**Fan-cooled AC servo motor, 22 kW, flange-mounted**

**Who and why**
- For a builder of servo presses and moulding machines that also hires machines out. Hired motors run two shifts, see careless crane work and are repaired on site.
- Middle price: a long life counts for more than the last saving.

**Output**
- 22 kW: 105 N m at 2,000 r/min, 263 N m peak.
- Runs from our 200 V class amplifier: 112 A rated, 280 A peak.
- Long pressing strokes at low speed with near-rated torque.
- Rotor inertia at most 0.035 kg m²; cogging at most 1 N m peak to peak.

**Shaft loads**
- 2,940 N radial at the middle of the shaft end, with 980 N axial.
- 15,000 hours between bearing changes.

**Fits**
- Flange FF265: 250 mm square pad, 230 mm register, four M12 bolts on a 265 mm circle, entered from the motor's side.
- Plain shaft end, 55 m6, standing 110 mm out from the mounting face, with the outer 100 mm free for a hub.
- Supply cable 22 to 34 mm thick through a G1 1/4 fitting, on M8 ring lugs.
- The amplifier reads an 18-bit absolute encoder through a ten-pin round connector.
- The cabinet offers 200 V three-phase and a 24 V relay loop that must open if the winding overheats.

**Limits**
- 620 mm behind the mounting face, 280 mm above the shaft's axis, 320 mm wide with cable fittings.
- 130 kg.

**Environment and handling**
- 0 to 40 °C, oil mist, splashes: IP44.
- One crane hook carries it with the shaft level.
- Fan and encoder change on site without cutting winding leads.

**Making**
- 1,200 a year, at a motor works with its own foundry, machine shop and winding shop.
- Assembly is by hand at a crane-served bench. Tools for this size must pay back within two years.

---

**What the figures ask for**

The amplifier sets the torque constant: 105 N m / 112 A = 0.94 N m/A, and the same at the peak. Long strokes at low speed mean full copper loss with the shaft hardly turning. The shaft load hangs outside the bearings, and the whole motor hangs from its flange.

**A rotor that stays cool and light**

An induction rotor is cheap, but at 3% slip it makes 0.03 / 0.97 × 22 kW = 680 W of heat inside a closed housing. I choose permanent magnets, which leave nearly all the heat in the stator, next to the outside air.

The magnets' outer radius is 56 mm and the core is 220 mm long. Rated torque then needs a shear of 105 / (2π × 0.056² × 0.22) = 24 kPa at the magnets' surface, reasonable with forced air. A core of 180 mm would need a radius of 62 mm for the same torque, and its inertia would be about 0.037 kg m², over the limit. As chosen, sleeves 0.013, magnets 0.007, shaft 0.007 and end rings 0.002 make about 0.029. A slimmer, longer rotor would lower the inertia further than the brief asks, at the price of more laminations and a longer frame.

There are six poles in four rows. Each magnet is a 48° arc, 6 mm thick, bonded to a mild steel sleeve. At 2,000 r/min a 110 g magnet pulls outward with about 256 N, which puts some 9 MPa into a 0.5 mm aramid band. The air gap over the band is 2 mm.

**Smooth slow strokes**

Thirty-six slots give a slot pitch of 10°. Straight rows would pull into line with the teeth, so each row is turned 2.5° from the last and the four share out one pitch. This costs 1.1% of the torque. I estimate under 0.5 N m of cogging, still to be tested. A toothed 3 mm plate in each row sets its magnets, so the fitter measures no angles.

**Copper and core**

Each coil has 12 turns of three 1.2 mm wires, in six parallel paths. That is 18 wires, or 20.4 mm², so 112 A gives 5.5 A/mm². A motor takes 440 laminations of 0.5 mm, over half a million a year, which calls for stamping tools. A bimetal switch laced to the rear coil ends opens the 24 V loop.

**Holding the stator when hot**

An aluminium frame would save mass. Over an 80 K rise, though, it would outgrow the 200 mm core by 11 × 10⁻⁶ × 200 × 80 = 0.18 mm, twice the 0.09 mm shrink fit. Cast iron grows about as the core does. Its 8 mm wall and the 14 mm yoke share the fit at about 3 MPa. Over 0.138 m², with friction of 0.1 at a radius of 0.1 m, that holds about 4 kN m against 263 N m.

Sand casting suits 1,200 frames and gives fins, screw ribs and pads in one piece. The fins run lengthwise, 6 to 26 mm high, tallest near the corners of a square that the flange takes up anyway.

**Air that does not depend on speed**

A fan on the shaft would give a tenth of its air at 200 r/min, just when the copper is hottest. So a bought 200 mm fan with its own three-phase motor sits behind the motor and blows forward through an aluminium hood, along the fins. With its guard it takes 85 mm of length, and the installer must leave 65 mm free behind it. Round the fan's 192 mm throat that gap opens π × 192 × 65 = 39,000 mm², well over the π / 4 × (192² − 92²) = 22,000 mm² between throat and hub.

**Shaft, bearings and flange**

The front bearing's centre is 80 mm behind the radial load, and the bearings are 355 mm apart. The front one carries 2,940 × 435 / 355 = 3.6 kN, plus some rotor weight. With the axial load this is equivalent to about 4.1 kN. A 6212 with a catalogue rating near 55 kN lasts (55 / 4.1)³ = 2,400 million turns, or 20,000 hours at 2,000 r/min. A forward push adds the wave spring's 230 N, which makes about 4.4 kN and 16,000 hours.

The front bearing locates the shaft, clamped by a steel retainer. A rearward push passes through a circlip and three M6 screws, 327 N each of the 11.6 kN that class 8.8 bears. The rear 6210 floats against a wave spring. At the 57 mm circlip groove the radial load bends the C45 shaft to about 11 MPa. A notch factor of 3 makes that 33 MPa, and the peak torque adds 7 MPa of shear, against a fatigue strength of some 250 MPa, so the given shaft end and the bearings set its size, not strength.

Both brackets are sand-cast iron, centred in the frame on turned spigots. The front one narrows to a 213 mm neck behind its 25 mm flange, so the M12 bolts can be entered from the motor's side. The screws that join it to the frame are sunk below the mounting face.

**Terminals over the fan**

The box stands on the hood and reaches back over the fan, which uses length already spent. All outside cables enter on one side, to keep the width down. Three M8 studs stand in a row facing the supply entry, nearly level with it, so thick cores run almost straight. The small terminals have a shallower bay in front.

The winding leads leave through a window in the rear bracket. A throat on the box passes through the hood and presses a split silicone bush onto that window. The 16 mm wide lugs pass the 24 mm window, so nothing is cut when the rear end opens.

Hood, box and encoder cover are aluminium gravity die castings. Their walls are thin and repeat well enough to save machining, and the dies cost far less than pressure dies. The lid is bent steel sheet on a foam gasket.

**Encoder**

It is bought sealed, with 18 bits. One central screw fixes its hub to the shaft, and a thin spring mount holds its housing. Slots in the mount let it be turned to match the poles. Its lead comes finished with plug and receptacle, and lies in an open groove of the frame.

**Assembly and service**

The stator is shrunk into the frame. The rotor is built, banded, magnetised and balanced, then stood upright on the front bracket, and the frame is lowered over it. The rear bracket, encoder, hood, fan, bush and box follow.

The eyebolt comes last, 217 mm behind the mounting face, over the estimated centre of mass. Ahead of it, the front bracket and the shaft with its front bearing and retainer pull down with 14.3 × 194 + 14.8 × 79 = 3,900 kg mm. Behind it, the frame with the stator and the rotor's sleeves and magnets, the rear bracket, the hood with the fan, and the box balance them with 66 × 11 + 6.5 × 196 + 3.6 × 272 + 3.7 × 248 = 3,900 kg mm. With the eyebolt 50 mm further back, the motor would hang about 18° shaft down.

The fan comes off from behind once its lead is freed in the box. With the fan off, the encoder's 114 mm cover passes the hood's 184 mm inlet, so hood and box can stay on if the loosened receptacle gives the lead enough slack. The new encoder must be aligned with direct current in the winding. Bearings are a workshop job, to which the buyer, who repairs on site, must still agree: with a bracket off, the magnets pull the rotor against the stator. That can crush fingers, so a guide that keeps the rotor central must be worked out, for this job and for lowering the frame. Still open are the sideways pull it must bear and how it holds on the shaft and the frame.

**Check against the brief**

The model that follows doesn't have the rotor guide asked for under service. That holds up its release, and so do the heat run and the trial lift.

- Rated and peak torque, current, low-speed duty at 40 °C: to be tested on a heat run.
- Inertia: met, about 0.029 of 0.035 kg m².
- Cogging: to be tested.
- Shaft loads: met, with low stress in shaft and retainer screws.
- Bearing hours: 16,000 by rolling fatigue against 15,000, for the bearing maker to confirm; grease life to be tested.
- Length: met by the motor itself, 555 mm. The free space for its air ends at 555 + 65 = 620 mm, right at the limit, so the heat run must be made with a wall there. Height above the axis: met, 251 of 280 mm. Width: met, 282 of 320 mm over the glands.
- Mass: met, 115 of 130 kg.
- Flange, shaft end, supply fitting, encoder connector: met, with a 230 h7 register, four holes on 265 mm, 55 m6 × 110, G1 1/4 for 22 to 34 mm, and ten pins.
- 24 V loop: opens at 145 °C, under class F's 155 °C; the heat run must show that the one switch catches the hottest phase near standstill.
- IP44: to be tested. It covers the closed motor and box. The fan guard has 6.6 mm gaps and only keeps fingers out. The fan's own motor has no stated rating, so one to IP44 must be specified.
- Level on one hook: met by the estimated moments about the eyebolt; a trial lift is to confirm it. DIN 580 allows the M12 eyebolt 340 kg, or 240 kg at 45°.
- Fan and encoder on site without cutting leads: met; whether the encoder can be changed with the hood on is to be tested.
- 1,200 a year by hand: missed until the rotor guide is worked out, since the frame can't be lowered safely without it. The processes suit it; tool payback not costed, and to be worked out over two years' 2,400 motors.
- Price: not costed; the parts must be priced before release.

design.py (build123d, millimetres) builds the pieces and their assembly, and ends with product, the parts list, where each made piece names the folder of its shop programs. Its other words: bodies: what moves as one, the first standing still; joins: how the copies of a body hold; joints: a tree, each at 0 in the pose drawn; cables: drawn only; order: each copy with the way it comes from, and how far; show: about six seconds of the product at work; stands: false if it is held, hung or bolted down; mounted: what a wall, door or bench holds; carries: the load of its use; yearly: how many are made in a year; spec: the ratings, loads, sizes and flows of such a product; drives: what moves each axis; tolerances: datums, sizes and fits that matter, by piece. Part 1 of 3:

FILE: design.py
"""A flange-mounted, fan-cooled 22 kW AC servo motor: 105 N m at 2000 r/min, 200 V class.

Pieces on the motor's axis are built along z, from the drive end to the rear, with y up.
A station is a distance behind the flange face, a height is measured from the axis.
"""

import math
from functools import cache

from build123d import *


# Foundry
IRON_STOCK, ALLOY_STOCK = 2.5, 1.5  # left on faces that are machined
IRON_DRAFT, ALLOY_DRAFT = 1.2, 1.5  # degrees
IRON_FILLET, ALLOY_FILLET = 2, 2

# Front bracket, with the standard flange FF265: 230 h7 pilot, four M12 bolts
FLANGE, FLANGE_CORNERS, FLANGE_T = 250, 300, 25
AXIS_HEIGHT = FLANGE / 2
PILOT_R, PILOT_IN_R, PILOT_H = 115, 110, 5
MOUNT_R, MOUNT_D = 132.5, 14.5
MOUNT_SPOT_D, MOUNT_SPOT = 26, 1.5  # DIN 974 seat for an ISO 7089 M12 washer
SEAM_R, SEAM_H = 1.5, 0.4  # the fettled seam across the flange's top
WEB_FRONT, WEB_BACK = -1, 11
SEAL_BOSS_R, SEAL_BOSS_FRONT = 49, -6
NECK_R, NECK_END = 106.5, 70
GUSSET_PITCH, GUSSETS, GUSSET_T, GUSSET_HIGH, GUSSET_LOW, GUSSET_FILLET = 16, 7, 4.4, 124, 108, 1
FRONT_SCREW_R, FRONT_SCREW_ANGLE, FRONT_BOSS_R, FRONT_SINK_D, FRONT_SINK = 127, 30, 11.5, 19, 10.5
RETAINER_SCREW_R, RETAINER_SCREW_ANGLE, RETAINER_SINK_D, RETAINER_SEAT = 65, 90, 14, 3
SPIGOT_L, SPIGOT_IN_R, SPIGOT_PLAY = 6, 94, 0.01
HUB_R, HUB_END, HUB_RIBS, RIB_T, SHAFT_HOLE_R, CORED_HOLE_R = 74, 39, 6, 7, 34, 31

# Seal and bearings: bore, outside, width
SEAL = (60, 82, 9)
SEAL_AT = SEAL_BOSS_FRONT + 0.5
FRONT_BEARING, FRONT_BEARING_AT = (60, 110, 22), 14  # 6212
REAR_BEARING, REAR_BEARING_AT = (50, 90, 20), 370  # 6210
SPRING_ROOM, CIRCLIP_T, CIRCLIP_GROOVE_D = 4, 2, 57
RETAINER_T, RETAINER_GAP, RETAINER_BORE_R = 10, 0.4, 36

# Frame
FRAME_END = 402
FRAME_L = FRAME_END - NECK_END
BARREL_R = 108
FIN_PITCH, FIN_TIP_T, FIN_ROOT_T = 7.5, 3.6, 5.4
FIN_SQUARE, FIN_DIAGONAL, FIN_TALLEST = 114, 131, 135  # the tips lie on a square with clipped corners
FIN_SLOPE_FRONT, FIN_SLOPE_REAR = 22, 6
FIN_DRAFT_MIDDLE, FIN_DRAFT_END = 0.03, 0.1  # degrees, lengthwise: barrel and fins stand 0.2 fuller at the parting than at the ends
SCREW_RIB_R, SCREW_RIB_CREST, SCREW_RIB_FOOT, SCREW_RIB_END = 8.3, 4.5, 22, 238
LUG_W, LUG_START, REAR_SCREW_R = 24, 240, 119
EYE_AT, EYE_PAD, EYE_PAD_TOP = 217, 34, 122  # over the motor's centre of mass
PORT_AT, FRAME_EARTH_AT = 346, 312  # the encoder receptacle and the frame's earth screw share a pad
PORT_PAD_W, PORT_PAD_START, PORT_PAD_TOP = 33, 298, 116
PORT_D, PORT_FLOOR, PORT_SCREW_PITCH = 16, 99, 18.3
CABLE_WAY_R, CABLE_WAY_ANGLE, CABLE_WAY_W, CABLE_WAY_FLOOR = 111, 202.5, 8, 100  # an open groove
STATOR_SEAT_R, STATOR_STOP_R, REAR_PILOT_R = 100, 96, 102
FRONT_THREAD, REAR_THREAD, PORT_THREAD = 24, 21, 8  # depths

# Stator
CORE_AT, CORE_L, LAMINATION_T, SHRINK_FIT = 116, 220, 0.5, 0.045
CORE_END = CORE_AT + CORE_L
LAMINATIONS = round(CORE_L / LAMINATION_T)
SLOTS, STATOR_BORE_R, SLOT_TOP_R, SLOT_BOTTOM_R, SLOT_MOUTH, TOOTH_W = 36, 58.5, 61, 86, 2.6, 5.6
NOTCHES, NOTCH_R = 6, 2.5
LINER_T, LINER_CUFF = 0.3, 5
COIL_END_L, COIL_END_IN_R, COIL_END_OUT_R, COIL_END_GAP, COIL_END_ROUND, LACINGS = 48, 61, 91, 9, 12, 18

# Rotor
POLES, SLEEVES, MAGNET_ARC = 6, 4, 48
ROW_L, SKEW_STEP = CORE_L / SLEEVES, 360 / SLOTS / SLEEVES  # the rows of magnets share out one slot pitch, so that their cogging cancels
ROW_SKEWS = [SKEW_STEP * (k - (SLEEVES - 1) / 2) for k in range(SLEEVES)]
LOCATOR_T, LOCATOR_R, LOCATOR_PLAY = 3, 54, 0.1  # a toothed plate in each row sets its magnets
SLEEVE_L = ROW_L - LOCATOR_T
MAGNET_L, ROTOR_CLIP_ROOM = 54.6, 1  # magnets and circlip leave room for the locators' thickness as rolled
SLEEVE_R, MAGNET_R, BAND_R, BALANCE_RING_T = 50, 56, 56.5, 10
KEY_W, KEY_H, KEY_L, KEYSEAT_DEPTH, KEYWAY_DEPTH = 20, 12, 200, 7.5, 4.9  # DIN 6885 A
KEY_AT, KEY_ANGLES = CORE_AT + CORE_L / 2, (0, 180)  # two keys face each other, so that the keyways balance
ROTOR_CLIP_T, ROTOR_CLIP_GROOVE_D, ROTOR_CLIP_GROOVE_W, ROTOR_CLIP_LAND = 2.5, 67, 2.65, 4.5  # DIN 471

# Shaft; its end is 55 m6 x 110, with an M10 centre hole
SHAFT_D, SHAFT_OUT, SHAFT_USABLE = 55.02, 110, 100
SHAFT_BODY_D, COLLAR_D, COLLAR_L, JOURNAL_FIT, SLEEVE_FIT, BALANCE_RING_FIT = 70, 80, 10, 0.02, 0.06, 0.09  # the sleeves' fit is H7/r6
STUB_D, STUB_AT, STUB_L, STUB_NECK_D, TAIL_D = 10, 406, 11.5, 20, 40

# Rear bracket, measured from its joint face
REAR_FIN_L, REAR_WEB, REAR_BACK, REAR_SEAT = 18, 22, 30, 32
REAR_FIN_SQUARE, REAR_FIN_DIAGONAL = 113, 127.5
REAR_HUB_R, WELL_R, COVER_SEAT_R, COVER_SCREW_R = 55.5, 46, 57, 52
DUCT_W, DUCT_FLOOR, DUCT_ROOF, DUCT_END, DUCT_WALL = 66, 66, 88, 54, 6  # way of the leads
REAR_SPOT_D, HOOD_SPOT_D, HOOD_THREAD, COVER_THREAD = 23, 16, 12, 9
WINDOW_AT, WINDOW_L, WINDOW_W = 443, 64, 24  # it passes the leads with their lugs on
LEAD_PAD_AT, LEAD_PAD_TOP = 424, 98  # the flat round the window; the leads lie back on it while the hood slides over them
BOND_BOSS, BOND_SEAT = (-75, 0), 4  # the bonding lead's screw inside the bracket
EARTH_THREAD, EARTH_BOSS_R, BOSS_SPOT_D = 16, 8, 18

# Encoder, measured from the floor of its well
WING_T, WING_W, WING_R, WING_BEND, WING_RADIUS, WING_HOLE_R, WING_SCREW_R, WING_SLOT_ARC = 0.3, 32, 44.5, 29, 1.6, 11.5, 36.5, 20
ENCODER_R, ENCODER_AT, ENCODER_TOP, ENCODER_FOOT_R, FOOT_THREAD, SOCKET_X = 31, 7, 26, 15.5, 7, -19
FOOT_BOSS_R, FOOT_BOSS_H = 18.5, 1  # beyond this boss the wings are free to flex
ENCODER_HUB_R, HUB_SEAT, HUB_TOP = 7.5, 22, 29
COVER_R, COVER_H, COVER_WALL, COVER_FLANGE_T, COVER_PORT, COVER_PORT_D = 46, 28, 3, 4, 15, 13  # the port passes the lead's plug
O_RING_CORD, O_RING_ROOM, O_RING_GROOVE_W, O_RING_AT = 2, 1.55, 2.7, 4  # squeezed 22% between the cover's pilot and the well

# Hood and fan
HOOD_AT, HOOD_L, HOOD_ACROSS, HOOD_FLAT, HOOD_WALL = 414, 56, 242, 140, 5
HOOD_TOP = HOOD_ACROSS / 2
HOOD_BACK_T, HOOD_OPENING_R, HOOD_SCREW_R, HOOD_POST_R, HOOD_SINK, HOOD_SINK_D = 6, 92, 99.5, 8.5, 16, 11
HOOD_WINDOW_L, HOOD_WINDOW_W = 78, 37  # clear of the box's throat
FAN_AT = HOOD_AT + HOOD_L
FAN_R, FAN_L, FAN_FLANGE_R, FAN_SCREW_R, FAN_HUB_R, FAN_BLADES = 100, 70, 111, 105, 46, 7
MOTOR_L, GUARD_WIRE, GUARD_PITCH = 555, 2.4, 9

# Terminal box: a neck on the hood, a tub for the power terminals, and in front a shallow bay for the small ones; z runs from the hood's top
BOX_AT = HOOD_TOP
BOX_NECK_W, BOX_NECK_H, BOX_NECK_AT = 137, 22, 416
BOX_W, BOX_L, BOX_MIDDLE, BOX_H, BOX_WALL, BOX_CORNER = 244, 174, 465, 122, 4, 9
BOX_NECK_T, BAY_UNDERSIDE, ENTRY_WALL = 7, 45, 9
BOX_SCREW_X, BOX_SCREW_AT, BOX_SCREW_SEAT, BOX_SPOT_D, BOX_THREAD = 50, (432, 457), 6, 13, 12
GASKET_T, LID_STOP_H, LID_STOP_D = 3, 2, 9  # closed-cell foam, squeezed down to stops round the lid's screws
LID_W, LID_L, LID_T, LID_SKIRT, LID_RADIUS = 250, 180, 2, 14, 2
LID_SCREW_X, LID_SCREW_Y, COLUMN_W, LID_THREAD = 84, 78, 14, 12
ENTRY_D, ENTRY_AT, ENTRY_HEIGHT = 44, 511, 205  # for a G1 1/4 gland or conduit fitting
ENTRY_SEAT, ENTRY_SPOT_D, NUT_SEAT, NUT_SEAT_L, NUT_SEAT_FLOOR, NUT_SEAT_ROUND = 119, 58, 114.5, 50, 57, 9  # its flats outside and inside
SMALL_ENTRIES_AT, SMALL_ENTRY_Z, SMALL_ENTRY_D, SMALL_SPOT_D = (412, 442), 98, 16, 24  # M16 x 1.5, for the fan's supply and the protector's cable
BLOCK_SEAT, BAY_SEAT, BOSS_R = 50, 70, 5.5  # the bosses that carry the terminals in the tub and in the bay
POWER_X, POWER_AT, STUD_PITCH, POWER_EAR, POWER_H = -20, 502, 27, 24, 22  # the studs stand in a row that faces the entry
SIGNAL_X, SIGNAL_AT, SIGNAL_PITCH, SIGNAL_SCREW_X, SIGNAL_H = -30, 400, 11, 36, 14
EARTH, BOND, FAN_EARTH, GLAND = (82, 442), (72, 408), (36, 396), (36, 524)  # across and station
GLAND_THREAD, GLAND_BOSS_R = 8, 10
PLATE_W, PLATE_L, PLATE_T = 100, 60, 0.8  # rating plate
LEAD_D, LEAD_PITCH, LEAD_R, PROTECTOR_X, PROTECTOR_LEAD_D = 9, 12, 72, 26.5, 2.4
BUSH_T, BUSH_SQUEEZED, BUSH_SKIRT, BUSH_WALL, BUSH_GRIP = 5, 4, 12.5, 2, 0.4
THROAT_L = BOX_AT - LEAD_PAD_TOP - BUSH_SQUEEZED  # the box's throat reaches through the hood and presses the bush onto the rear bracket

# ISO 286 limits of the seats that centre the shaft and its load
OUTPUT_LIMITS, REGISTER_LIMITS = (0.011, 0.03), (-0.046, 0)  # m6 for the shaft end, h7 for the pilot and both spigots
FRONT_BORE_LIMITS, REAR_BORE_LIMITS = (-0.025, 0.01), (0.012, 0.034)  # K7 for the locating bearing, G6 for the floating one

# Tapped holes: thread: (pitch, clearance hole)
METRIC = {3: (0.5, 3.4), 4: (0.7, 4.5), 5: (0.8, 5.5), 6: (1, 6.6), 8: (1.25, 9), 10: (1.5, 11), 12: (1.75, 13.5)}
LOW, HIGH = (Align.CENTER, Align.CENTER, Align.MIN), (Align.CENTER, Align.CENTER, Align.MAX)


def polar(r, angle):
    return r * math.cos(math.radians(angle)), r * math.sin(math.radians(angle))


def ring_of(r, count, start=0):
    return [polar(r, start + 360 * k / count) for k in range(count)]


def lean(length, degrees=IRON_DRAFT):
    """What a drafted face loses over that length."""
    return length * math.tan(math.radians(degrees))


def outline(points, plane=Plane.XY):
    """A face through the points (u, v), or (u, v, radius of that corner)."""
    corners = [p[:2] for p in points]
    if sum(a[0] * b[1] - a[1] * b[0] for a, b in zip(corners, corners[1:] + corners[:1])) < 0:
        corners.reverse()
    with BuildSketch(plane) as sketch:
        Polygon(*corners, align=None)
        for u, v, radius in (p for p in points if len(p) == 3):
            fillet(sketch.vertices().sort_by_distance((u, v, 0))[0], radius)
    return sketch.sketch


def half_section(points):
    """The section (radius, z) of a turned shape."""
    return outline(points, Plane.XZ)


def mirrored(half):
    return [*[(x, -y, *r) for x, y, *r in half], *reversed(half)]


def groove_section(floor, start, width):
    return half_section([(floor, start), (floor + 2, start), (floor + 2, start + width), (floor, start + width)])


def drill_depth(d, depth):
    """A blind thread is drilled three pitches deeper."""
    return depth + 3 * METRIC[d][0]


def tapped(d, depth):
    """A blind tapped hole from z = 0 down, with the drill's run-on and point."""
    core, floor = (d - METRIC[d][0]) / 2, drill_depth(d, depth)
    with BuildPart() as hole:
        revolve(half_section([(0, 1), (d / 2, 1), (d / 2, -depth), (core, -depth), (core, -floor), (0, -floor - 0.6 * core)]), Axis.Z)
    return hole.part


def clearance(d):
    return METRIC[d][1] / 2


def facing_front(z):
    """A work plane at z whose holes run toward +z."""
    return Pos(0, 0, z) * Rot(180, 0, 0)


def front_locations(points, z):
    return [Pos(x, y) * facing_front(z) for x, y in points]


FRONT_SCREWS = ring_of(FRONT_SCREW_R, 4, FRONT_SCREW_ANGLE)
MOUNT_HOLES = ring_of(MOUNT_R, 4, 45)
RETAINER_SCREWS = ring_of(RETAINER_SCREW_R, 3, RETAINER_SCREW_ANGLE)
REAR_SCREWS = ring_of(REAR_SCREW_R, 4, 45)
HOOD_SCREWS = ring_of(HOOD_SCREW_R, 4, 45)
COVER_SCREWS = ring_of(COVER_SCREW_R, 4, 45)
COVER_JACKS = ring_of(COVER_SCREW_R, 2, 90)
CABLE_WAY = polar(CABLE_WAY_R, CABLE_WAY_ANGLE)
FAN_SCREWS = ring_of(FAN_SCREW_R, 4)
WING_SCREWS = ring_of(WING_SCREW_R, 2)
ENCODER_FEET = ring_of(ENCODER_FOOT_R, 2)
PORT_SCREWS = [(a * PORT_SCREW_PITCH / 2, b * PORT_SCREW_PITCH / 2) for a, b in ((1, 1), (-1, 1), (-1, -1), (1, -1))]
BOX_SCREWS = [(side * BOX_SCREW_X, station) for station in BOX_SCREW_AT for side in (-1, 1)]
LID_SCREWS = [(a * LID_SCREW_X, b * LID_SCREW_Y) for a, b in ((1, 1), (-1, 1), (-1, -1), (1, -1))]


# ---------------------------------------------------------------- Iron castings

SEAL_BACK = SEAL_AT + SEAL[2]
PILOT_SEAT_R, FRONT_SPIGOT_R = PILOT_R - 0.01, STATOR_SEAT_R - SPIGOT_PLAY
FRONT_BORE_R = FRONT_BEARING[1] / 2 - 0.01  # K7
FRONT_SPIGOT_END = NECK_END + SPIGOT_L
# Turned faces of the front bracket, as (radius, station)
PILOT_CUT = [(PILOT_IN_R - 3, -PILOT_H), (PILOT_R - 0.5, -PILOT_H), (PILOT_SEAT_R, 0.5 - PILOT_H), (PILOT_SEAT_R, 0), (FLANGE_CORNERS / 2 + 2, 0)]
SEAL_CUT = [(SEAL_BOSS_R + 6, SEAL_BOSS_FRONT), (SEAL[1] / 2 + 0.8, SEAL_BOSS_FRONT), (SEAL[1] / 2, SEAL_BOSS_FRONT + 1.5), (SEAL[1] / 2, SEAL_BACK), (SHAFT_HOLE_R, SEAL_BACK)]
FRONT_BORE_CUT = [(HUB_R + 3, HUB_END), (FRONT_BORE_R + 1, HUB_END), (FRONT_BORE_R, HUB_END - 1), (FRONT_BORE_R, FRONT_BEARING_AT),
                  (50, FRONT_BEARING_AT), (50, 8), (SHAFT_HOLE_R, 8), (SHAFT_HOLE_R, SEAL_BACK)]
FRONT_JOINT_CUT = [(SPIGOT_IN_R - 2, FRONT_SPIGOT_END), (FRONT_SPIGOT_R - 1, FRONT_SPIGOT_END), (FRONT_SPIGOT_R, FRONT_SPIGOT_END - 1), (FRONT_SPIGOT_R, NECK_END),
                   (FRONT_SCREW_R + 15, NECK_END)]


def stock_beyond(cut, z):
    """The section of what lies between a turned face and the level z."""
    return half_section([*cut, (cut[-1][0], z), (cut[0][0], z)])


def flange_outline(z, loss=0):
    with BuildSketch(Plane.XY.offset(z)) as sketch:
        Rectangle(FLANGE - 2 * loss, FLANGE - 2 * loss)
        Circle(FLANGE_CORNERS / 2 - loss, mode=Mode.INTERSECT)
    return sketch.sketch


def web_outline(z, inner, outer, width, across=0):
    """The section at z of a rib along x: square at its foot, round at its tip."""
    with BuildSketch(Plane.XY.offset(z)) as sketch:
        with BuildLine():
            tip = outer - width / 2
            Polyline((tip, across + width / 2), (inner, across + width / 2), (inner, across - width / 2), (tip, across - width / 2))
            ThreePointArc((tip, across - width / 2), (outer, across), (tip, across + width / 2))
        make_face()
    return sketch.sketch


def drafted_web(low, high, inner, outer, width, across=0, outer_low=None):
    """A rib with these sizes at the level high, which grows by its draft toward the level low."""
    grow = lean(abs(high - low))
    with BuildPart() as web:
        loft([web_outline(low, inner, outer_low or outer + grow, width + 2 * grow, across), web_outline(high, inner, outer, width, across)], ruled=True)
    return web.part


@cache
def front_bracket_casting():
    stock = IRON_STOCK
    ring, joint, hub = -PILOT_H - stock, NECK_END + stock, HUB_END + stock
    gussets = [GUSSET_PITCH * (k - GUSSETS / 2) for k in range(GUSSETS)]
    with BuildPart() as casting:
        loft([flange_outline(-stock, lean(stock)), flange_outline(0), flange_outline(FLANGE_T, lean(FLANGE_T))], ruled=True)
        fillet(casting.edges().group_by(Axis.Z)[-1], 2)
        seam = [Pos(0, FLANGE / 2 - lean(z) + SEAM_H - SEAM_R, z) for z in (0, FLANGE_T - 2)]
        for place in seam:
            with BuildSketch(Plane(place)):
                Circle(SEAM_R)
        loft(ruled=True)
        # Pilot ring, neck and spigot
        revolve(half_section([(0, ring), (PILOT_R + stock, ring), (PILOT_R + stock + 0.2, 1), (NECK_R + 4, FLANGE_T - 1), (NECK_R + 4, FLANGE_T),
                              (NECK_R + lean(NECK_END - FLANGE_T), FLANGE_T, 2.5), (NECK_R, joint), (FRONT_SPIGOT_R + stock + 0.2, joint),
                              (FRONT_SPIGOT_R + stock, FRONT_SPIGOT_END + stock), (0, FRONT_SPIGOT_END + stock)]), Axis.Z)
        # Gussets and screw bosses behind the flange
        for across in gussets:
            foot = math.sqrt(STATOR_SEAT_R ** 2 - across ** 2)
            gusset = drafted_web(FLANGE_T - 2, joint, foot, GUSSET_LOW - abs(across) / GUSSET_PITCH, GUSSET_T, across, GUSSET_HIGH)
            with PolarLocations(0, 4):
                add(gusset)
        out, across = FRONT_SCREWS[0]
        boss = drafted_web(FLANGE_T - 2, joint, out - 40, out + FRONT_BOSS_R, 2 * FRONT_BOSS_R, across)
        with PolarLocations(0, 4):
            add(boss)
        along = [edge for edge in casting.edges() if abs((edge @ 1 - edge @ 0).Z) > (NECK_END - FLANGE_T) / 2]
        roots = [edge for edge in along if abs(math.hypot(edge.center().X, edge.center().Y) - NECK_R - lean(NECK_END - FLANGE_T) / 2) < 0.15]
        fillet(roots, GUSSET_FILLET)
        # The sunk face inside the pilot ring, and the seal boss
        revolve(half_section([(0, ring - 2), (PILOT_IN_R + 0.4, ring - 2), (PILOT_IN_R, WEB_FRONT, 1.5), (0, WEB_FRONT)]), Axis.Z, mode=Mode.SUBTRACT)
        revolve(half_section([(0, SEAL_BOSS_FRONT - stock), (SEAL_BOSS_R - 0.5, SEAL_BOSS_FRONT - stock), (SEAL_BOSS_R, WEB_FRONT, 5),
                              (SEAL_BOSS_R + 7, WEB_FRONT), (SEAL_BOSS_R + 7, 1), (0, 1)]), Axis.Z)
        # Room for the coil ends, round the bearing hub, and the cored bore
        revolve(half_section([(0, -10), (CORED_HOLE_R + 0.5, -10), (CORED_HOLE_R, 0), (CORED_HOLE_R + 0.4, 8 + stock), (47, 8 + stock, 2), (47.2, FRONT_BEARING_AT + stock), (51.7, FRONT_BEARING_AT + stock, 2),
                              (52.5, hub), (HUB_R, hub), (HUB_R + 1, WEB_BACK, 5), (SPIGOT_IN_R - 2, WEB_BACK, 5), (SPIGOT_IN_R, FRONT_SPIGOT_END + stock + 1),
                              (0, FRONT_SPIGOT_END + stock + 1)]), Axis.Z, mode=Mode.SUBTRACT)
        rib = drafted_web(WEB_BACK - 1, HUB_END - 10, HUB_R - 3, SPIGOT_IN_R + 6, RIB_T)
        with PolarLocations(0, HUB_RIBS, RETAINER_SCREW_ANGLE):
            add(rib)
    return casting.part


def make_front_bracket():
    with BuildPart() as bracket:
        add(front_bracket_casting())
        revolve(stock_beyond(PILOT_CUT, -12), Axis.Z, mode=Mode.SUBTRACT)
        revolve(stock_beyond([*SEAL_CUT, (0, SEAL_BACK)], -12), Axis.Z, mode=Mode.SUBTRACT)
        revolve(stock_beyond([*FRONT_BORE_CUT, (0, SEAL_BACK)], HUB_END + 5), Axis.Z, mode=Mode.SUBTRACT)
        revolve(stock_beyond(FRONT_JOINT_CUT, FRONT_SPIGOT_END + 5), Axis.Z, mode=Mode.SUBTRACT)
        with Locations(*front_locations(MOUNT_HOLES, 0)):
            Hole(MOUNT_D / 2, FLANGE_T + 1)
        with Locations(*[(x, y, FLANGE_T - MOUNT_SPOT) for x, y in MOUNT_HOLES]):
            Cylinder(MOUNT_SPOT_D / 2, 2 * MOUNT_SPOT, align=LOW, mode=Mode.SUBTRACT)
        with Locations(*front_locations(FRONT_SCREWS, 0)):
            CounterBoreHole(clearance(10), FRONT_SINK_D / 2, FRONT_SINK, NECK_END + 1)
        with Locations(*front_locations(RETAINER_SCREWS, WEB_FRONT)):
            CounterBoreHole(clearance(6), RETAINER_SINK_D / 2, RETAINER_SEAT - WEB_FRONT, HUB_END + 2)
    return bracket.part


def fin_reach(angle, square=FIN_SQUARE, diagonal=FIN_DIAGONAL):
    """How far from the axis the fin at that angle reaches."""
    return min(square / math.cos(math.radians(angle)), diagonal / math.cos(math.radians(45 - abs(angle))), FIN_TALLEST)


def fin_outline(reach, tip=FIN_TIP_T, root=FIN_ROOT_T, z=0):
    """A cooling fin along x, with a round tip."""
    with BuildSketch(Plane.XY.offset(z)) as sketch:
        with BuildLine():
            shoulder = reach - tip / 2
            Polyline((shoulder, tip / 2), (BARREL_R - 4, root / 2), (BARREL_R - 4, -root / 2), (shoulder, -tip / 2))
            TangentArc((shoulder, -tip / 2), (shoulder, tip / 2), tangent=(shoulder - BARREL_R + 4, (root - tip) / 2))
        make_face()
    return sketch.sketch


def screw_rib():
    """The thick rib behind a front screw, along x; its crest narrows to the rear."""
    with BuildPart() as rib:
        loft([fin_outline(FRONT_SCREW_R + SCREW_RIB_R, 2 * SCREW_RIB_R, SCREW_RIB_FOOT, -IRON_STOCK),
              fin_outline(fin_reach(FRONT_SCREW_ANGLE) + 0.6, 2 * SCREW_RIB_CREST, SCREW_RIB_FOOT, SCREW_RIB_END - NECK_END)], ruled=True)
    return rib.part


FIN_ANGLES = [FIN_PITCH * (k + 0.5) for k in range(-5, 5)]
FRAME_FIN_ANGLES = [*(a for a in FIN_ANGLES if abs(a - FRONT_SCREW_ANGLE) > FIN_PITCH), FRONT_SCREW_ANGLE, 45]
FIN_QUARTER = (FRAME_L + 2 * IRON_STOCK) / 4
FIN_SWELL = lean(FIN_QUARTER, FIN_DRAFT_MIDDLE) + lean(FIN_QUARTER, FIN_DRAFT_END)
# The frame's bore, as (radius, z from its front face)
FRONT_PILOT_L, STATOR_STOP, STATOR_SEAT_END = SPIGOT_L + 2, CORE_AT - NECK_END, CORE_END - NECK_END + 2
FRAME_BORE = [(STATOR_SEAT_R + 1, 0), (STATOR_SEAT_R, 1), (STATOR_SEAT_R, FRONT_PILOT_L), (STATOR_STOP_R, FRONT_PILOT_L), (STATOR_STOP_R, STATOR_STOP),
              (STATOR_SEAT_R, STATOR_STOP), (STATOR_SEAT_R, STATOR_SEAT_END - 1), (STATOR_SEAT_R + 1, STATOR_SEAT_END), (REAR_PILOT_R, STATOR_SEAT_END),
              (REAR_PILOT_R, FRAME_L - 1), (REAR_PILOT_R + 1, FRAME_L)]
PORT_PLANE = Plane((-PORT_PAD_TOP, CABLE_WAY[1], PORT_AT - NECK_END), x_dir=(0, 0, 1), z_dir=(-1, 0, 0))


@cache
def frame_pads():
    """The pads of the eyebolt and of the encoder receptacle, as cast."""
    stock = IRON_STOCK
    with BuildPart() as pads:
        with BuildSketch(Plane((0, EYE_PAD_TOP + stock, EYE_AT - NECK_END), x_dir=(1, 0, 0), z_dir=(0, -1, 0))):
            RectangleRounded(EYE_PAD, EYE_PAD, 2)
        extrude(amount=EYE_PAD_TOP + stock - BARREL_R + 4, taper=-IRON_DRAFT)
        for depth in (0, PORT_PAD_W):
            with BuildSketch(PORT_PLANE.offset(stock - depth)):
                with Locations((FRAME_END + stock - PORT_AT, 0)):
                    Rectangle(FRAME_END + stock - PORT_PAD_START + lean(depth), PORT_PAD_W + 2 * lean(depth), align=(Align.MAX, Align.CENTER))
        loft(ruled=True)
    return pads.part


@cache
def frame_casting():
    """The outside is formed by cores. Every fin, rib, lug and pad tapers outward, as its loose piece in the core box is drawn toward the axis."""
    stock, parting = IRON_STOCK, Plane.XY.offset(FRAME_L / 2)
    with BuildPart() as casting:
        with BuildSketch(parting) as section:
            Circle(BARREL_R)
            for angle in FRAME_FIN_ANGLES:
                fin = fin_outline(fin_reach(angle))
                with PolarLocations(0, 4, angle):
                    add(fin)
            fillet([v for v in section.vertices() if abs(math.hypot(v.X, v.Y) - BARREL_R) < 0.01 and (v.X, v.Y) != (BARREL_R, 0)], IRON_FILLET)
            offset(amount=FIN_SWELL)
        extrude(amount=FIN_QUARTER, taper=FIN_DRAFT_MIDDLE)
        extrude(casting.faces().sort_by(Axis.Z)[-1], amount=FIN_QUARTER, taper=FIN_DRAFT_END)
        mirror(about=parting)
        # The fins slope down to the barrel at both ends
        foot, out = BARREL_R + 0.5, FIN_TALLEST + 2
        revolve(half_section([(foot, -stock - 1), (foot, 1.5), (out, FIN_SLOPE_FRONT + 2), (out, -stock - 1)]), Axis.Z, mode=Mode.SUBTRACT)
        revolve(half_section([(foot, FRAME_L + stock + 1), (foot, FRAME_L - 1), (out, FRAME_L - FIN_SLOPE_REAR), (out, FRAME_L + stock + 1)]), Axis.Z, mode=Mode.SUBTRACT)
        # Ribs for the front screws, lugs for the rear ones
        rib = screw_rib()
        with PolarLocations(0, 4, FRONT_SCREW_ANGLE):
            add(rib)
        root = LUG_W / 2 + lean(FIN_DIAGONAL - BARREL_R + 4)
        lug = outline([(BARREL_R - 4, -root), (FIN_DIAGONAL + 0.2, -LUG_W / 2, 2), (FIN_DIAGONAL + 0.2, LUG_W / 2, 2), (BARREL_R - 4, root)])
        with BuildSketch(Plane.XY.offset(LUG_START - NECK_END)):
            with PolarLocations(0, 4, 45):
                add(lug)
        extrude(amount=FRAME_END - LUG_START + stock)
        add(frame_pads())
        # Cored bore
        revolve(half_section([(0, -stock - 1), (STATOR_STOP_R, -stock - 1), (STATOR_STOP_R, STATOR_STOP + stock),
                              (STATOR_SEAT_R - stock, STATOR_STOP + stock + 3), (STATOR_SEAT_R - stock, FRAME_L + stock + 1), (0, FRAME_L + stock + 1)]),
                Axis.Z, mode=Mode.SUBTRACT)
    return casting.part


def make_frame():
    with BuildPart() as frame:
        add(frame_casting())
        split(bisect_by=Plane.XY, keep=Keep.TOP)
        split(bisect_by=Plane.XY.offset(FRAME_L), keep=Keep.BOTTOM)
        split(bisect_by=Plane.XZ.offset(-EYE_PAD_TOP), keep=Keep.TOP)
        with Locations(PORT_PLANE):
            Box(2 * (FRAME_END - PORT_AT) + 2, PORT_PAD_W + 2, 2 * IRON_STOCK, align=LOW, mode=Mode.SUBTRACT)
        revolve(half_section([(0, 0), *FRAME_BORE, (0, FRAME_L)]), Axis.Z, mode=Mode.SUBTRACT)
        front_thread, rear_thread, port_thread, earth_thread = tapped(10, FRONT_THREAD), tapped(10, REAR_THREAD), tapped(3, PORT_THREAD), tapped(8, EARTH_THREAD)
        with Locations(*front_locations(FRONT_SCREWS, 0)):
            add(front_thread, mode=Mode.SUBTRACT)
        with Locations(*[(x, y, FRAME_L) for x, y in REAR_SCREWS]):
            add(rear_thread, mode=Mode.SUBTRACT)
        with Locations(Plane((0, EYE_PAD_TOP, EYE_AT - NECK_END), z_dir=(0, 1, 0))):
            Hole(12 / 2, EYE_PAD_TOP - STATOR_STOP_R)  # M12 for the eyebolt; the stator closes it
        # Pocket of the encoder receptacle, the groove that its finished lead is laid into, and the earth screw
        with Locations(PORT_PLANE):
            Hole(PORT_D / 2, PORT_PAD_TOP - PORT_FLOOR)
            Box(FRAME_END - PORT_AT + 1, CABLE_WAY_W, PORT_PAD_TOP - CABLE_WAY_FLOOR, align=(Align.MIN, Align.CENTER, Align.MAX), mode=Mode.SUBTRACT)
            with Locations(*PORT_SCREWS):
                add(port_thread, mode=Mode.SUBTRACT)
            with Locations((FRAME_EARTH_AT - PORT_AT, 0)):
                add(earth_thread, mode=Mode.SUBTRACT)
    return frame.part


REAR_SPIGOT_R = REAR_PILOT_R - SPIGOT_PLAY
REAR_HUB_FRONT = REAR_BEARING_AT - FRAME_END
SPRING_SEAT = REAR_HUB_FRONT + REAR_BEARING[2] + SPRING_ROOM
REAR_BORE_R, TAIL_HOLE_R = REAR_BEARING[1] / 2 + 0.01, TAIL_D / 2 + 1
# Turned faces of the rear bracket, as (radius, z from its joint face)
REAR_JOINT_CUT = [(SPIGOT_IN_R - 2, -SPIGOT_L), (REAR_SPIGOT_R - 1, -SPIGOT_L), (REAR_SPIGOT_R, 1 - SPIGOT_L), (REAR_SPIGOT_R, 0), (FIN_TALLEST + 2, 0)]
REAR_BORE_CUT = [(REAR_HUB_R + 3, REAR_HUB_FRONT), (REAR_BORE_R + 1, REAR_HUB_FRONT), (REAR_BORE_R, REAR_HUB_FRONT + 1), (REAR_BORE_R, SPRING_SEAT),
                 (TAIL_HOLE_R, SPRING_SEAT), (TAIL_HOLE_R, 0)]
WELL_CUT = [(COVER_SEAT_R + 1, REAR_SEAT), (WELL_R + 0.7, REAR_SEAT), (WELL_R, REAR_SEAT - 1.5), (WELL_R, 0), (TAIL_HOLE_R, 0)]


def rear_duct(wall):
    """The duct that takes the leads up to the box: its room, or that with a wall round it"""
    low, high, roof = REAR_WEB + (1 if wall else -6), DUCT_END + wall, DUCT_ROOF + 3 * wall
    with BuildPart() as duct:
        for z in (low, high):
            loss = lean(z - low)
            with BuildSketch(Plane.XY.offset(z)):
                with Locations((0, (roof + DUCT_FLOOR - wall) / 2)):
                    RectangleRounded(DUCT_W + 2 * (wall - loss), roof - DUCT_FLOOR + wall - 2 * loss, 4 if wall else 8)
                Circle(NECK_R - lean(z + 5), mode=Mode.INTERSECT)
        loft(ruled=True)
    return duct.part


@cache
def rear_bracket_casting():
    stock = IRON_STOCK
    nose, spigot, seat = REAR_HUB_FRONT - stock, -SPIGOT_L - stock, REAR_SEAT + stock
    with BuildPart() as casting:
        revolve(half_section([(TAIL_HOLE_R - stock - 0.5, SPRING_SEAT - stock), (REAR_BORE_R - stock - 0.8, SPRING_SEAT - stock, 3), (REAR_BORE_R - stock, nose),
                              (REAR_HUB_R, nose), (REAR_HUB_R + 1.5, REAR_WEB, 4), (SPIGOT_IN_R - 1, REAR_WEB, 5), (SPIGOT_IN_R, spigot),
                              (REAR_SPIGOT_R + stock, spigot), (REAR_SPIGOT_R + stock + 0.2, -stock, 1.5), (NECK_R, -stock), (NECK_R - lean(REAR_BACK + stock), REAR_BACK, 6),
                              (COVER_SEAT_R + 0.3, REAR_BACK, 1.5), (COVER_SEAT_R, seat), (WELL_R - stock, seat), (WELL_R - stock - 1, stock, 3),
                              (TAIL_HOLE_R - stock, stock), (TAIL_HOLE_R - stock - 0.7, -stock)]), Axis.Z)
        for angle in FIN_ANGLES:
            fin = drafted_web(-stock, REAR_FIN_L, NECK_R - 4, fin_reach(angle, REAR_FIN_SQUARE, REAR_FIN_DIAGONAL), FIN_TIP_T)
            with PolarLocations(0, 4, angle):
                add(fin)
        lug = drafted_web(-stock, REAR_FIN_L + stock, NECK_R - 4, REAR_FIN_DIAGONAL, LUG_W - 4)
        with PolarLocations(0, 4, 45):
            add(lug)
        # Bosses for the hood and the bonding lead, ribs inside, and the lead duct
        with Locations((*BOND_BOSS, BOND_SEAT - stock)):
            Cone(EARTH_BOSS_R, EARTH_BOSS_R + 0.7, REAR_WEB - BOND_SEAT + stock + 1, align=LOW)
        with Locations(*[(x, y, REAR_WEB) for x, y in HOOD_SCREWS]):
            Cone(6.4, 6, seat - REAR_WEB, align=LOW)
        rib = drafted_web(REAR_WEB + 1, REAR_WEB - 14, REAR_HUB_R - 3, SPIGOT_IN_R + 6, RIB_T)
        with PolarLocations(0, 4, 45):
            add(rib)
        add(rear_duct(DUCT_WALL))
        add(rear_duct(0), mode=Mode.SUBTRACT)
    return casting.part


WINDOW_DEPTH = LEAD_PAD_TOP - DUCT_ROOF + 9


def window_plane(height, origin):
    """The lead window's plane, in a piece on the axis whose own origin lies at that station."""
    return Plane((0, height, WINDOW_AT - origin), x_dir=(1, 0, 0), z_dir=(0, -1, 0))


def make_rear_bracket():
    with BuildPart() as bracket:
        add(rear_bracket_casting())
        revolve(stock_beyond(REAR_JOINT_CUT, -12), Axis.Z, mode=Mode.SUBTRACT)
        revolve(stock_beyond([*REAR_BORE_CUT, (0, 0)], REAR_HUB_FRONT - 5), Axis.Z, mode=Mode.SUBTRACT)
        revolve(stock_beyond([*WELL_CUT, (0, 0)], REAR_SEAT + 5), Axis.Z, mode=Mode.SUBTRACT)
        with Locations(*[(x, y, REAR_FIN_L) for x, y in REAR_SCREWS]):
            Cylinder(REAR_SPOT_D / 2, 5, align=LOW, mode=Mode.SUBTRACT)
            Hole(clearance(10), REAR_FIN_L + 1)
        hood_thread, cover_thread = tapped(6, HOOD_THREAD), tapped(4, COVER_THREAD)
        with Locations(*[(x, y, REAR_SEAT) for x, y in HOOD_SCREWS]):
            Cylinder(HOOD_SPOT_D / 2, 5, align=LOW, mode=Mode.SUBTRACT)
            add(hood_thread, mode=Mode.SUBTRACT)
        with Locations(*[(x, y, REAR_SEAT) for x, y in COVER_SCREWS]):
            add(cover_thread, mode=Mode.SUBTRACT)
        with Locations(*WING_SCREWS):
            Hole(4 / 2, 1 - SPRING_SEAT)
        earth_thread = tapped(8, EARTH_THREAD)
        with Locations(*front_locations([BOND_BOSS], BOND_SEAT)):
            Cylinder(BOSS_SPOT_D / 2, 5, align=LOW, mode=Mode.SUBTRACT)
            add(earth_thread, mode=Mode.SUBTRACT)
        with Locations((0, LEAD_PAD_TOP, LEAD_PAD_AT - FRAME_END)):
            Box(2 * DUCT_W, NECK_R - LEAD_PAD_TOP + 1, DUCT_END, align=(Align.CENTER, Align.MIN, Align.MIN), mode=Mode.SUBTRACT)
        with BuildSketch(window_plane(LEAD_PAD_TOP, FRAME_END)):
            SlotOverall(WINDOW_L, WINDOW_W)
        extrude(amount=WINDOW_DEPTH, mode=Mode.SUBTRACT)
    return bracket.part


# ---------------------------------------------------------------- Aluminium castings

HOOD_SEAT = FRAME_END + REAR_SEAT - HOOD_AT  # where the hood's posts stand on the rear bracket
HOOD_EDGE = 2  # radius of the mouth's edge
HOOD_INSIDE = HOOD_L - HOOD_BACK_T


def octagon(z, inset, radius, top_stock=0):
    """The hood's section, that far inside its outline at the mouth."""
    side = HOOD_ACROSS / 2 - inset
    flat = HOOD_FLAT / 2 - inset * math.tan(math.radians(22.5))
    half = [(flat, -side, radius), (side, -flat, radius), (side, flat, radius), (flat - top_stock, side + top_stock, radius)]
    return outline([*half, *[(-x, y, r) for x, y, r in reversed(half)]], Plane.XY.offset(z))


def pocket(floor, height):
    """The room that a die's core leaves: rounded at its floor, and opening with draft toward +z, or with a negative height toward -z."""
    with BuildPart() as room:
        extrude(floor, amount=abs(height), dir=(0, 0, height), taper=-ALLOY_DRAFT)
        fillet(room.edges().group_by(Axis.Z)[0 if height > 0 else -1], ALLOY_FILLET)
    return room.part


@cache
def hood_casting():
    stock, taper = ALLOY_STOCK, lean(HOOD_L, ALLOY_DRAFT)
    with BuildPart() as casting:
        loft([octagon(0, 0, 6, stock + taper), octagon(HOOD_L + stock, taper, 6, stock + taper)], ruled=True)
        fillet(casting.edges().group_by(Axis.Z)[0], HOOD_EDGE)
        add(pocket(octagon(HOOD_INSIDE, HOOD_WALL + taper, 3), -HOOD_INSIDE), mode=Mode.SUBTRACT)
        # Air inlet, posts, fan bosses and the ribs that take the box's screws
        with Locations((0, 0, HOOD_INSIDE)):
            Cone(HOOD_OPENING_R + 0.3, HOOD_OPENING_R, HOOD_BACK_T + stock, align=LOW, mode=Mode.SUBTRACT)
        with Locations(*[(x, y, HOOD_SEAT - stock) for x, y in HOOD_SCREWS]):
            Cone(HOOD_POST_R - 1, HOOD_POST_R, HOOD_L - HOOD_SEAT + 2 * stock, align=LOW)
        with Locations(*[(x, y, HOOD_INSIDE - 4) for x, y in FAN_SCREWS]):
            Cone(5.5, 6, 5, align=LOW)
        rib = drafted_web(HOOD_INSIDE + 1, BOX_SCREW_AT[0] - HOOD_AT - 8, -HOOD_TOP + 3, -HOOD_TOP + 19, 13)
        with Locations(*[Pos(side * BOX_SCREW_X, 0) * Rot(0, 0, -90) for side in (-1, 1)]):
            add(rib)
    return casting.part


def make_hood():
    with BuildPart() as hood:
        add(hood_casting())
        split(bisect_by=Plane.XY.offset(HOOD_L), keep=Keep.BOTTOM)
        split(bisect_by=Plane.XZ.offset(-HOOD_TOP), keep=Keep.TOP)
        with Locations(*front_locations(HOOD_SCREWS, HOOD_SEAT)):
            Cylinder(HOOD_POST_R, 3, align=LOW, mode=Mode.SUBTRACT)
        with Locations(*[(x, y, HOOD_L) for x, y in HOOD_SCREWS]):
            CounterBoreHole(clearance(6), HOOD_SINK_D / 2, HOOD_SINK, HOOD_L - HOOD_SEAT + 1)
        with Locations(*[(x, y, HOOD_L) for x, y in FAN_SCREWS]):
            Hole(5 / 2, HOOD_BACK_T + 5)
        thread = tapped(6, BOX_THREAD)
        with Locations(*[Plane((x, HOOD_TOP, station - HOOD_AT), z_dir=(0, 1, 0)) for x, station in BOX_SCREWS]):
            add(thread, mode=Mode.SUBTRACT)
        with BuildSketch(window_plane(HOOD_TOP, HOOD_AT)):
            SlotOverall(HOOD_WINDOW_L, HOOD_WINDOW_W)
        extrude(amount=HOOD_WALL + 3, mode=Mode.SUBTRACT)
    return hood.part


def in_box(x, station):
    """A place in the terminal box, whose origin is under its middle, with y to the rear and z up."""
    return x, station - BOX_MIDDLE


BOX_FLOOR, BAY_FLOOR, LID_AT = BOX_NECK_H + BOX_WALL, BAY_UNDERSIDE + BOX_WALL, BOX_H + LID_STOP_H
# The box's three parts as (width, front station, rear station, corner radius, wall on the entry's side), taken at the level of the rim
NECK = (BOX_NECK_W + 2 * lean(BOX_H, ALLOY_DRAFT), BOX_NECK_AT, FAN_AT + lean(BOX_H, ALLOY_DRAFT), BOX_CORNER + 2, BOX_WALL)
TUB = (BOX_W, BOX_NECK_AT, BOX_MIDDLE + BOX_L / 2, BOX_CORNER, ENTRY_WALL)
BAY = (BOX_W, BOX_MIDDLE - BOX_L / 2, WINDOW_AT, BOX_CORNER, ENTRY_WALL)
BOX_FIXINGS, THROAT = [in_box(*p) for p in BOX_SCREWS], in_box(0, WINDOW_AT)
THROAT_FOOT = 1.5  # the milled seat keeps this far from the throat's outline
POWER_SCREWS = [in_box(POWER_X - side * POWER_EAR, POWER_AT + side * STUD_PITCH / 2) for side in (-1, 1)]
SIGNAL_SCREWS = [in_box(SIGNAL_X + side * SIGNAL_SCREW_X, SIGNAL_AT) for side in (-1, 1)]
# Bosses as (thread, its depth, radius, floor, seat, places)
BOX_BOSSES = [(5, 10, BOSS_R, BOX_FLOOR, BLOCK_SEAT, POWER_SCREWS), (8, EARTH_THREAD, EARTH_BOSS_R, BOX_FLOOR, BLOCK_SEAT, [in_box(*EARTH)]),
              (4, 9, BOSS_R, BAY_FLOOR, BAY_SEAT, [*SIGNAL_SCREWS, in_box(*FAN_EARTH)]), (8, EARTH_THREAD, EARTH_BOSS_R, BAY_FLOOR, BAY_SEAT, [in_box(*BOND)])]
ENTRY_PLANE = Plane((*in_box(ENTRY_SEAT, ENTRY_AT), ENTRY_HEIGHT - BOX_AT), x_dir=(0, 1, 0), z_dir=(1, 0, 0))
SMALL_ENTRY_PLANES = [Plane((*in_box(ENTRY_SEAT, station), SMALL_ENTRY_Z), x_dir=(0, 1, 0), z_dir=(1, 0, 0)) for station in SMALL_ENTRIES_AT]


def box_outline(part, z, depth=0):
    """The section of a part of the box: outside, or at depth 1 inside its walls."""
    width, front, rear, radius, entry_wall = part
    inset, extra = depth * BOX_WALL + lean(BOX_H - z, ALLOY_DRAFT), depth * (entry_wall - BOX_WALL)
    with BuildSketch(Plane.XY.offset(z)) as sketch:
        with Locations(in_box(-extra / 2, (front + rear) / 2)):
            RectangleRounded(width - 2 * inset - extra, rear - front - 2 * inset, radius - inset)
    return sketch.sketch


def throat_outline(z, wall=0):
    with BuildSketch(Plane.XY.offset(z)) as sketch:
        with Locations(THROAT):
            SlotOverall(WINDOW_L + 2 * wall, WINDOW_W + 2 * wall)
    return sketch.sketch


@cache
def box_casting():
    stock, top = ALLOY_STOCK, LID_AT + ALLOY_STOCK
    with BuildPart() as room:
        add(pocket(box_outline(TUB, BOX_FLOOR, 1), top - BOX_FLOOR))
        add(pocket(box_outline(BAY, BAY_FLOOR, 1), top - BAY_FLOOR))
        # Columns for the lid's screws
        with BuildSketch(Plane.XY.offset(top)):
            with GridLocations(2 * LID_SCREW_X, 2 * LID_SCREW_Y + COLUMN_W, 2, 2):
                RectangleRounded(COLUMN_W, 2 * COLUMN_W, 5.5)
        extrude(amount=BOX_FLOOR - top - 1, taper=-ALLOY_DRAFT, mode=Mode.SUBTRACT)
    with BuildPart() as casting:
        for part, low, high in ((TUB, BOX_NECK_H, top), (BAY, BAY_UNDERSIDE, top), (NECK, -stock, BOX_NECK_H)):
            extrude(box_outline(part, low), amount=high - low, taper=-ALLOY_DRAFT)
        add(room.part, mode=Mode.SUBTRACT)
        add(pocket(box_outline(NECK, BOX_NECK_T, 1), BOX_FLOOR - BOX_NECK_T + ALLOY_FILLET + 1), mode=Mode.SUBTRACT)
        # The throat, with a round edge where the leads leave it
        extrude(throat_outline(-THROAT_L - stock, BOX_WALL), amount=THROAT_L + 1, taper=-ALLOY_DRAFT)
        extrude(throat_outline(-THROAT_L - stock), amount=THROAT_L + stock + BOX_NECK_T + 1, taper=-ALLOY_DRAFT, mode=Mode.SUBTRACT)
        neck_floor = casting.faces().filter_by(Plane.XY).filter_by_position(Axis.Z, BOX_NECK_T - 0.1, BOX_NECK_T + 0.1)[0]
        fillet(neck_floor.inner_wires()[0].edges(), 3)
        # Bosses for the terminals, the earth screws and the fan's gland
        for _, _, radius, floor, seat, places in BOX_BOSSES:
            with Locations(*[(x, y, floor - 1) for x, y in places]):
                Cone(radius + 0.7, radius, seat + stock - floor + 1, align=LOW)
        with Locations((*in_box(*GLAND), BOX_FLOOR - 1)):
            Cone(GLAND_BOSS_R + 0.3, GLAND_BOSS_R, GLAND_THREAD - BOX_WALL + 1, align=LOW)
    return casting.part

def make_terminal_box():
    with BuildPart() as box:
        add(box_casting())
        split(bisect_by=Plane.XY.offset(-THROAT_L), keep=Keep.TOP)
        split(bisect_by=Plane.XY.offset(BOX_H), keep=Keep.BOTTOM)
        extrude(box_outline(TUB, 0) - throat_outline(0, BOX_WALL + THROAT_FOOT), amount=2 * ALLOY_STOCK, dir=(0, 0, -1), mode=Mode.SUBTRACT)
        for d, depth, _, _, seat, places in BOX_BOSSES:
            thread = tapped(d, depth)
            with Locations(*[(x, y, seat) for x, y in places]):
                Cylinder(BOSS_SPOT_D / 2, 3, align=LOW, mode=Mode.SUBTRACT)
                add(thread, mode=Mode.SUBTRACT)
        thread = tapped(5, LID_THREAD)
        with Locations(*[(x, y, LID_AT) for x, y in LID_SCREWS]):
            Cylinder(LID_STOP_D / 2, LID_STOP_H, align=HIGH)
            add(thread, mode=Mode.SUBTRACT)
        with Locations(*[(x, y, BOX_SCREW_SEAT) for x, y in BOX_FIXINGS]):
            Cylinder(BOX_SPOT_D / 2, 3, align=LOW, mode=Mode.SUBTRACT)
            Hole(clearance(6), BOX_SCREW_SEAT + 1)
        with Locations((*in_box(*GLAND), BOX_NECK_H)):
            Hole(12 / 2, GLAND_THREAD + 1)  # M12 x 1.5 for the fan cable's gland
        # The entries, with flat seats for the glands and the locknut
        for planes, d, spot_d in (([ENTRY_PLANE], ENTRY_D, ENTRY_SPOT_D), (SMALL_ENTRY_PLANES, SMALL_ENTRY_D, SMALL_SPOT_D)):
            with Locations(*planes):
                Cylinder(spot_d / 2, 4, align=LOW, mode=Mode.SUBTRACT)
                Hole(d / 2, ENTRY_WALL + 1)
        with BuildSketch(Plane.XY.offset(NUT_SEAT_FLOOR)):
            with Locations(in_box(NUT_SEAT - NUT_SEAT_ROUND, ENTRY_AT)):
                SlotCenterToCenter(NUT_SEAT_L, 2 * NUT_SEAT_ROUND, rotation=90)
        extrude(amount=BOX_H - NUT_SEAT_FLOOR, mode=Mode.SUBTRACT)
    return box.part


COVER_PILOT_R, COVER_PILOT_L, COVER_IN_R = WELL_R - 0.05, 7, COVER_R - COVER_WALL - 1
COVER_CUT = [(COVER_IN_R - 1, -COVER_PILOT_L), (COVER_PILOT_R - 0.5, -COVER_PILOT_L), (COVER_PILOT_R, 0.5 - COVER_PILOT_L), (COVER_PILOT_R, 0), (COVER_SEAT_R + 1, 0)]
COVER_GROOVE = (WELL_R - O_RING_ROOM, -O_RING_AT - O_RING_GROOVE_W / 2, O_RING_GROOVE_W)
COVER_PORT_PLANE = Plane((-COVER_R, 0, COVER_PORT), z_dir=(-1, 0, 0))


def cover_casting():
    stock, taper = ALLOY_STOCK, lean(COVER_H, ALLOY_DRAFT + 0.5)
    nose = -COVER_PILOT_L - stock
    with BuildPart() as casting:
        revolve(half_section([(0, COVER_H - COVER_WALL), (COVER_IN_R - taper, COVER_H - COVER_WALL, 3), (COVER_IN_R, nose), (COVER_PILOT_R + stock, nose),
                              (COVER_PILOT_R + stock + 0.2, -stock, 1.6), (COVER_SEAT_R, -stock), (COVER_SEAT_R - 0.3, COVER_FLANGE_T, 0.8), (COVER_R - 0.3, COVER_FLANGE_T, 1.5),
                              (COVER_R - 0.3 - taper, COVER_H, 6), (0, COVER_H)]), Axis.Z)
    return casting.part


def make_encoder_cover():
    with BuildPart() as cover:
        add(cover_casting())
        revolve(stock_beyond(COVER_CUT, -12), Axis.Z, mode=Mode.SUBTRACT)
        revolve(groove_section(*COVER_GROOVE), Axis.Z, mode=Mode.SUBTRACT)
        with Locations(*[(x, y, COVER_FLANGE_T) for x, y in COVER_SCREWS]):
            Hole(clearance(4), COVER_FLANGE_T + 1)
        with Locations(*[(x, y, COVER_FLANGE_T) for x, y in COVER_JACKS]):
            Hole(4 / 2, COVER_FLANGE_T + 1)  # two of its own screws jack the cover off its O-ring here
        with Locations(COVER_PORT_PLANE):
            Hole(COVER_PORT_D / 2, COVER_WALL + 3)
    return cover.part


# ---------------------------------------------------------------- Rotor


def turned(points):
    with BuildPart() as piece:
        revolve(half_section(points), Axis.Z)
    return piece.part


def ring_section(inner, outer, length, edge):
    """The section of a plain ring with all four edges chamfered."""
    return [(inner + edge, 0), (outer - edge, 0), (outer, edge), (outer, length - edge), (outer - edge, length), (inner + edge, length), (inner, length - edge), (inner, edge)]


OUTPUT_R, SEAL_TRACK_R, SLEEVE_SEAT_R = SHAFT_D / 2, SEAL[0] / 2 - 0.02, (SHAFT_BODY_D + SLEEVE_FIT) / 2
FRONT_JOURNAL_R, REAR_JOURNAL_R, STUB_R = (FRONT_BEARING[0] + JOURNAL_FIT) / 2, (REAR_BEARING[0] + JOURNAL_FIT) / 2, STUB_D / 2 - 0.01
OUTPUT_SHOULDER, FRONT_SHOULDER = SHAFT_USABLE - SHAFT_OUT, FRONT_BEARING_AT + FRONT_BEARING[2]
COLLAR_BACK, ROTOR_CLIP_AT = CORE_AT - BALANCE_RING_T, CORE_END + BALANCE_RING_T + ROTOR_CLIP_ROOM
SLEEVE_SEAT_END = ROTOR_CLIP_AT + ROTOR_CLIP_GROOVE_W + ROTOR_CLIP_LAND
REAR_JOURNAL_END, SHAFT_END = REAR_BEARING_AT + REAR_BEARING[2], STUB_AT + STUB_L
# The shaft's outline from each end up to the collar, as (radius, station)
SHAFT_FRONT = [(OUTPUT_R - 1, -SHAFT_OUT), (OUTPUT_R, 1 - SHAFT_OUT), (OUTPUT_R, OUTPUT_SHOULDER), (SEAL_TRACK_R - 0.8, OUTPUT_SHOULDER), (SEAL_TRACK_R, OUTPUT_SHOULDER + 2),
               (SEAL_TRACK_R, FRONT_BEARING_AT - 1), (FRONT_JOURNAL_R, FRONT_BEARING_AT - 0.5), (FRONT_JOURNAL_R, FRONT_SHOULDER), (SHAFT_BODY_D / 2 - 1, FRONT_SHOULDER),
               (SHAFT_BODY_D / 2, FRONT_SHOULDER + 1), (SHAFT_BODY_D / 2, COLLAR_BACK - COLLAR_L, 3), (COLLAR_D / 2 - 1, COLLAR_BACK - COLLAR_L), (COLLAR_D / 2, COLLAR_BACK - COLLAR_L + 1)]
SHAFT_REAR = [(STUB_R - 0.5, SHAFT_END), (STUB_R, SHAFT_END - 0.5), (STUB_R, STUB_AT, 0.5), (STUB_NECK_D / 2, STUB_AT), (STUB_NECK_D / 2, FRAME_END - 2, 2), (TAIL_D / 2 - 1, FRAME_END - 2),
              (TAIL_D / 2, FRAME_END - 3), (TAIL_D / 2, REAR_JOURNAL_END, 1), (REAR_JOURNAL_R - 0.7, REAR_JOURNAL_END), (REAR_JOURNAL_R, REAR_JOURNAL_END - 1.5),
              (REAR_JOURNAL_R, REAR_BEARING_AT), (28, REAR_BEARING_AT), (29, REAR_BEARING_AT - 1), (29, SLEEVE_SEAT_END + 2, 3), (SLEEVE_SEAT_R - 0.7, SLEEVE_SEAT_END + 2),
              (SLEEVE_SEAT_R, SLEEVE_SEAT_END), (SLEEVE_SEAT_R, COLLAR_BACK), (COLLAR_D / 2 - 1, COLLAR_BACK), (COLLAR_D / 2, COLLAR_BACK - 1)]
# Grooves as (floor radius, station of the front flank, width): reliefs at the ground shoulders, and the circlips' seats
RELIEF_W, RELIEF_DEPTH, CIRCLIP_GROOVE_W = 2.5, 0.3, 2.15
FRONT_GROOVES = [(OUTPUT_R - RELIEF_DEPTH, OUTPUT_SHOULDER - RELIEF_W, RELIEF_W), (CIRCLIP_GROOVE_D / 2, FRONT_BEARING_AT - CIRCLIP_GROOVE_W, CIRCLIP_GROOVE_W),
                 (FRONT_JOURNAL_R - RELIEF_DEPTH, FRONT_SHOULDER - RELIEF_W, RELIEF_W)]
REAR_GROOVES = [(REAR_JOURNAL_R - RELIEF_DEPTH, REAR_BEARING_AT, RELIEF_W), (ROTOR_CLIP_GROOVE_D / 2, ROTOR_CLIP_AT, ROTOR_CLIP_GROOVE_W),
                (SLEEVE_SEAT_R - RELIEF_DEPTH, COLLAR_BACK, RELIEF_W)]
OUTPUT_THREAD, OUTPUT_CENTRE_D, STUB_THREAD, STUB_CENTRE_D = 22, 12, 11, 5  # depths of the end threads, mouths of their 60 degree centres


def make_shaft():
    with BuildPart() as shaft:
        revolve(half_section([(0, -SHAFT_OUT), *SHAFT_FRONT, *reversed(SHAFT_REAR), (0, SHAFT_END)]), Axis.Z)
        for groove in FRONT_GROOVES + REAR_GROOVES:
            revolve(groove_section(*groove), Axis.Z, mode=Mode.SUBTRACT)
        for end, d, depth, mouth in ((facing_front(-SHAFT_OUT), 10, OUTPUT_THREAD, OUTPUT_CENTRE_D), (Pos(0, 0, SHAFT_END), 4, STUB_THREAD, STUB_CENTRE_D)):
            thread = tapped(d, depth)
            with Locations(end):
                add(thread, mode=Mode.SUBTRACT)
                Cone(0, mouth / 2, mouth / 2 / math.tan(math.radians(30)), align=HIGH, mode=Mode.SUBTRACT)
        with BuildSketch(*[Plane.YZ.rotated((0, 0, angle)).offset(SHAFT_BODY_D / 2 - KEYSEAT_DEPTH) for angle in KEY_ANGLES]):
            with Locations((0, KEY_AT)):
                SlotOverall(KEY_L, KEY_W, rotation=90)
        extrude(amount=KEY_H, mode=Mode.SUBTRACT)
    return shaft.part


def make_key():
    with BuildPart() as key:
        with BuildSketch(Plane.YZ):
            SlotOverall(KEY_L, KEY_W, rotation=90)
        extrude(amount=KEY_H)
    return key.part


SLEEVE_EDGE, BALANCE_RING_EDGE, KEYWAY_W = 0.5, 1, KEY_W + 0.04
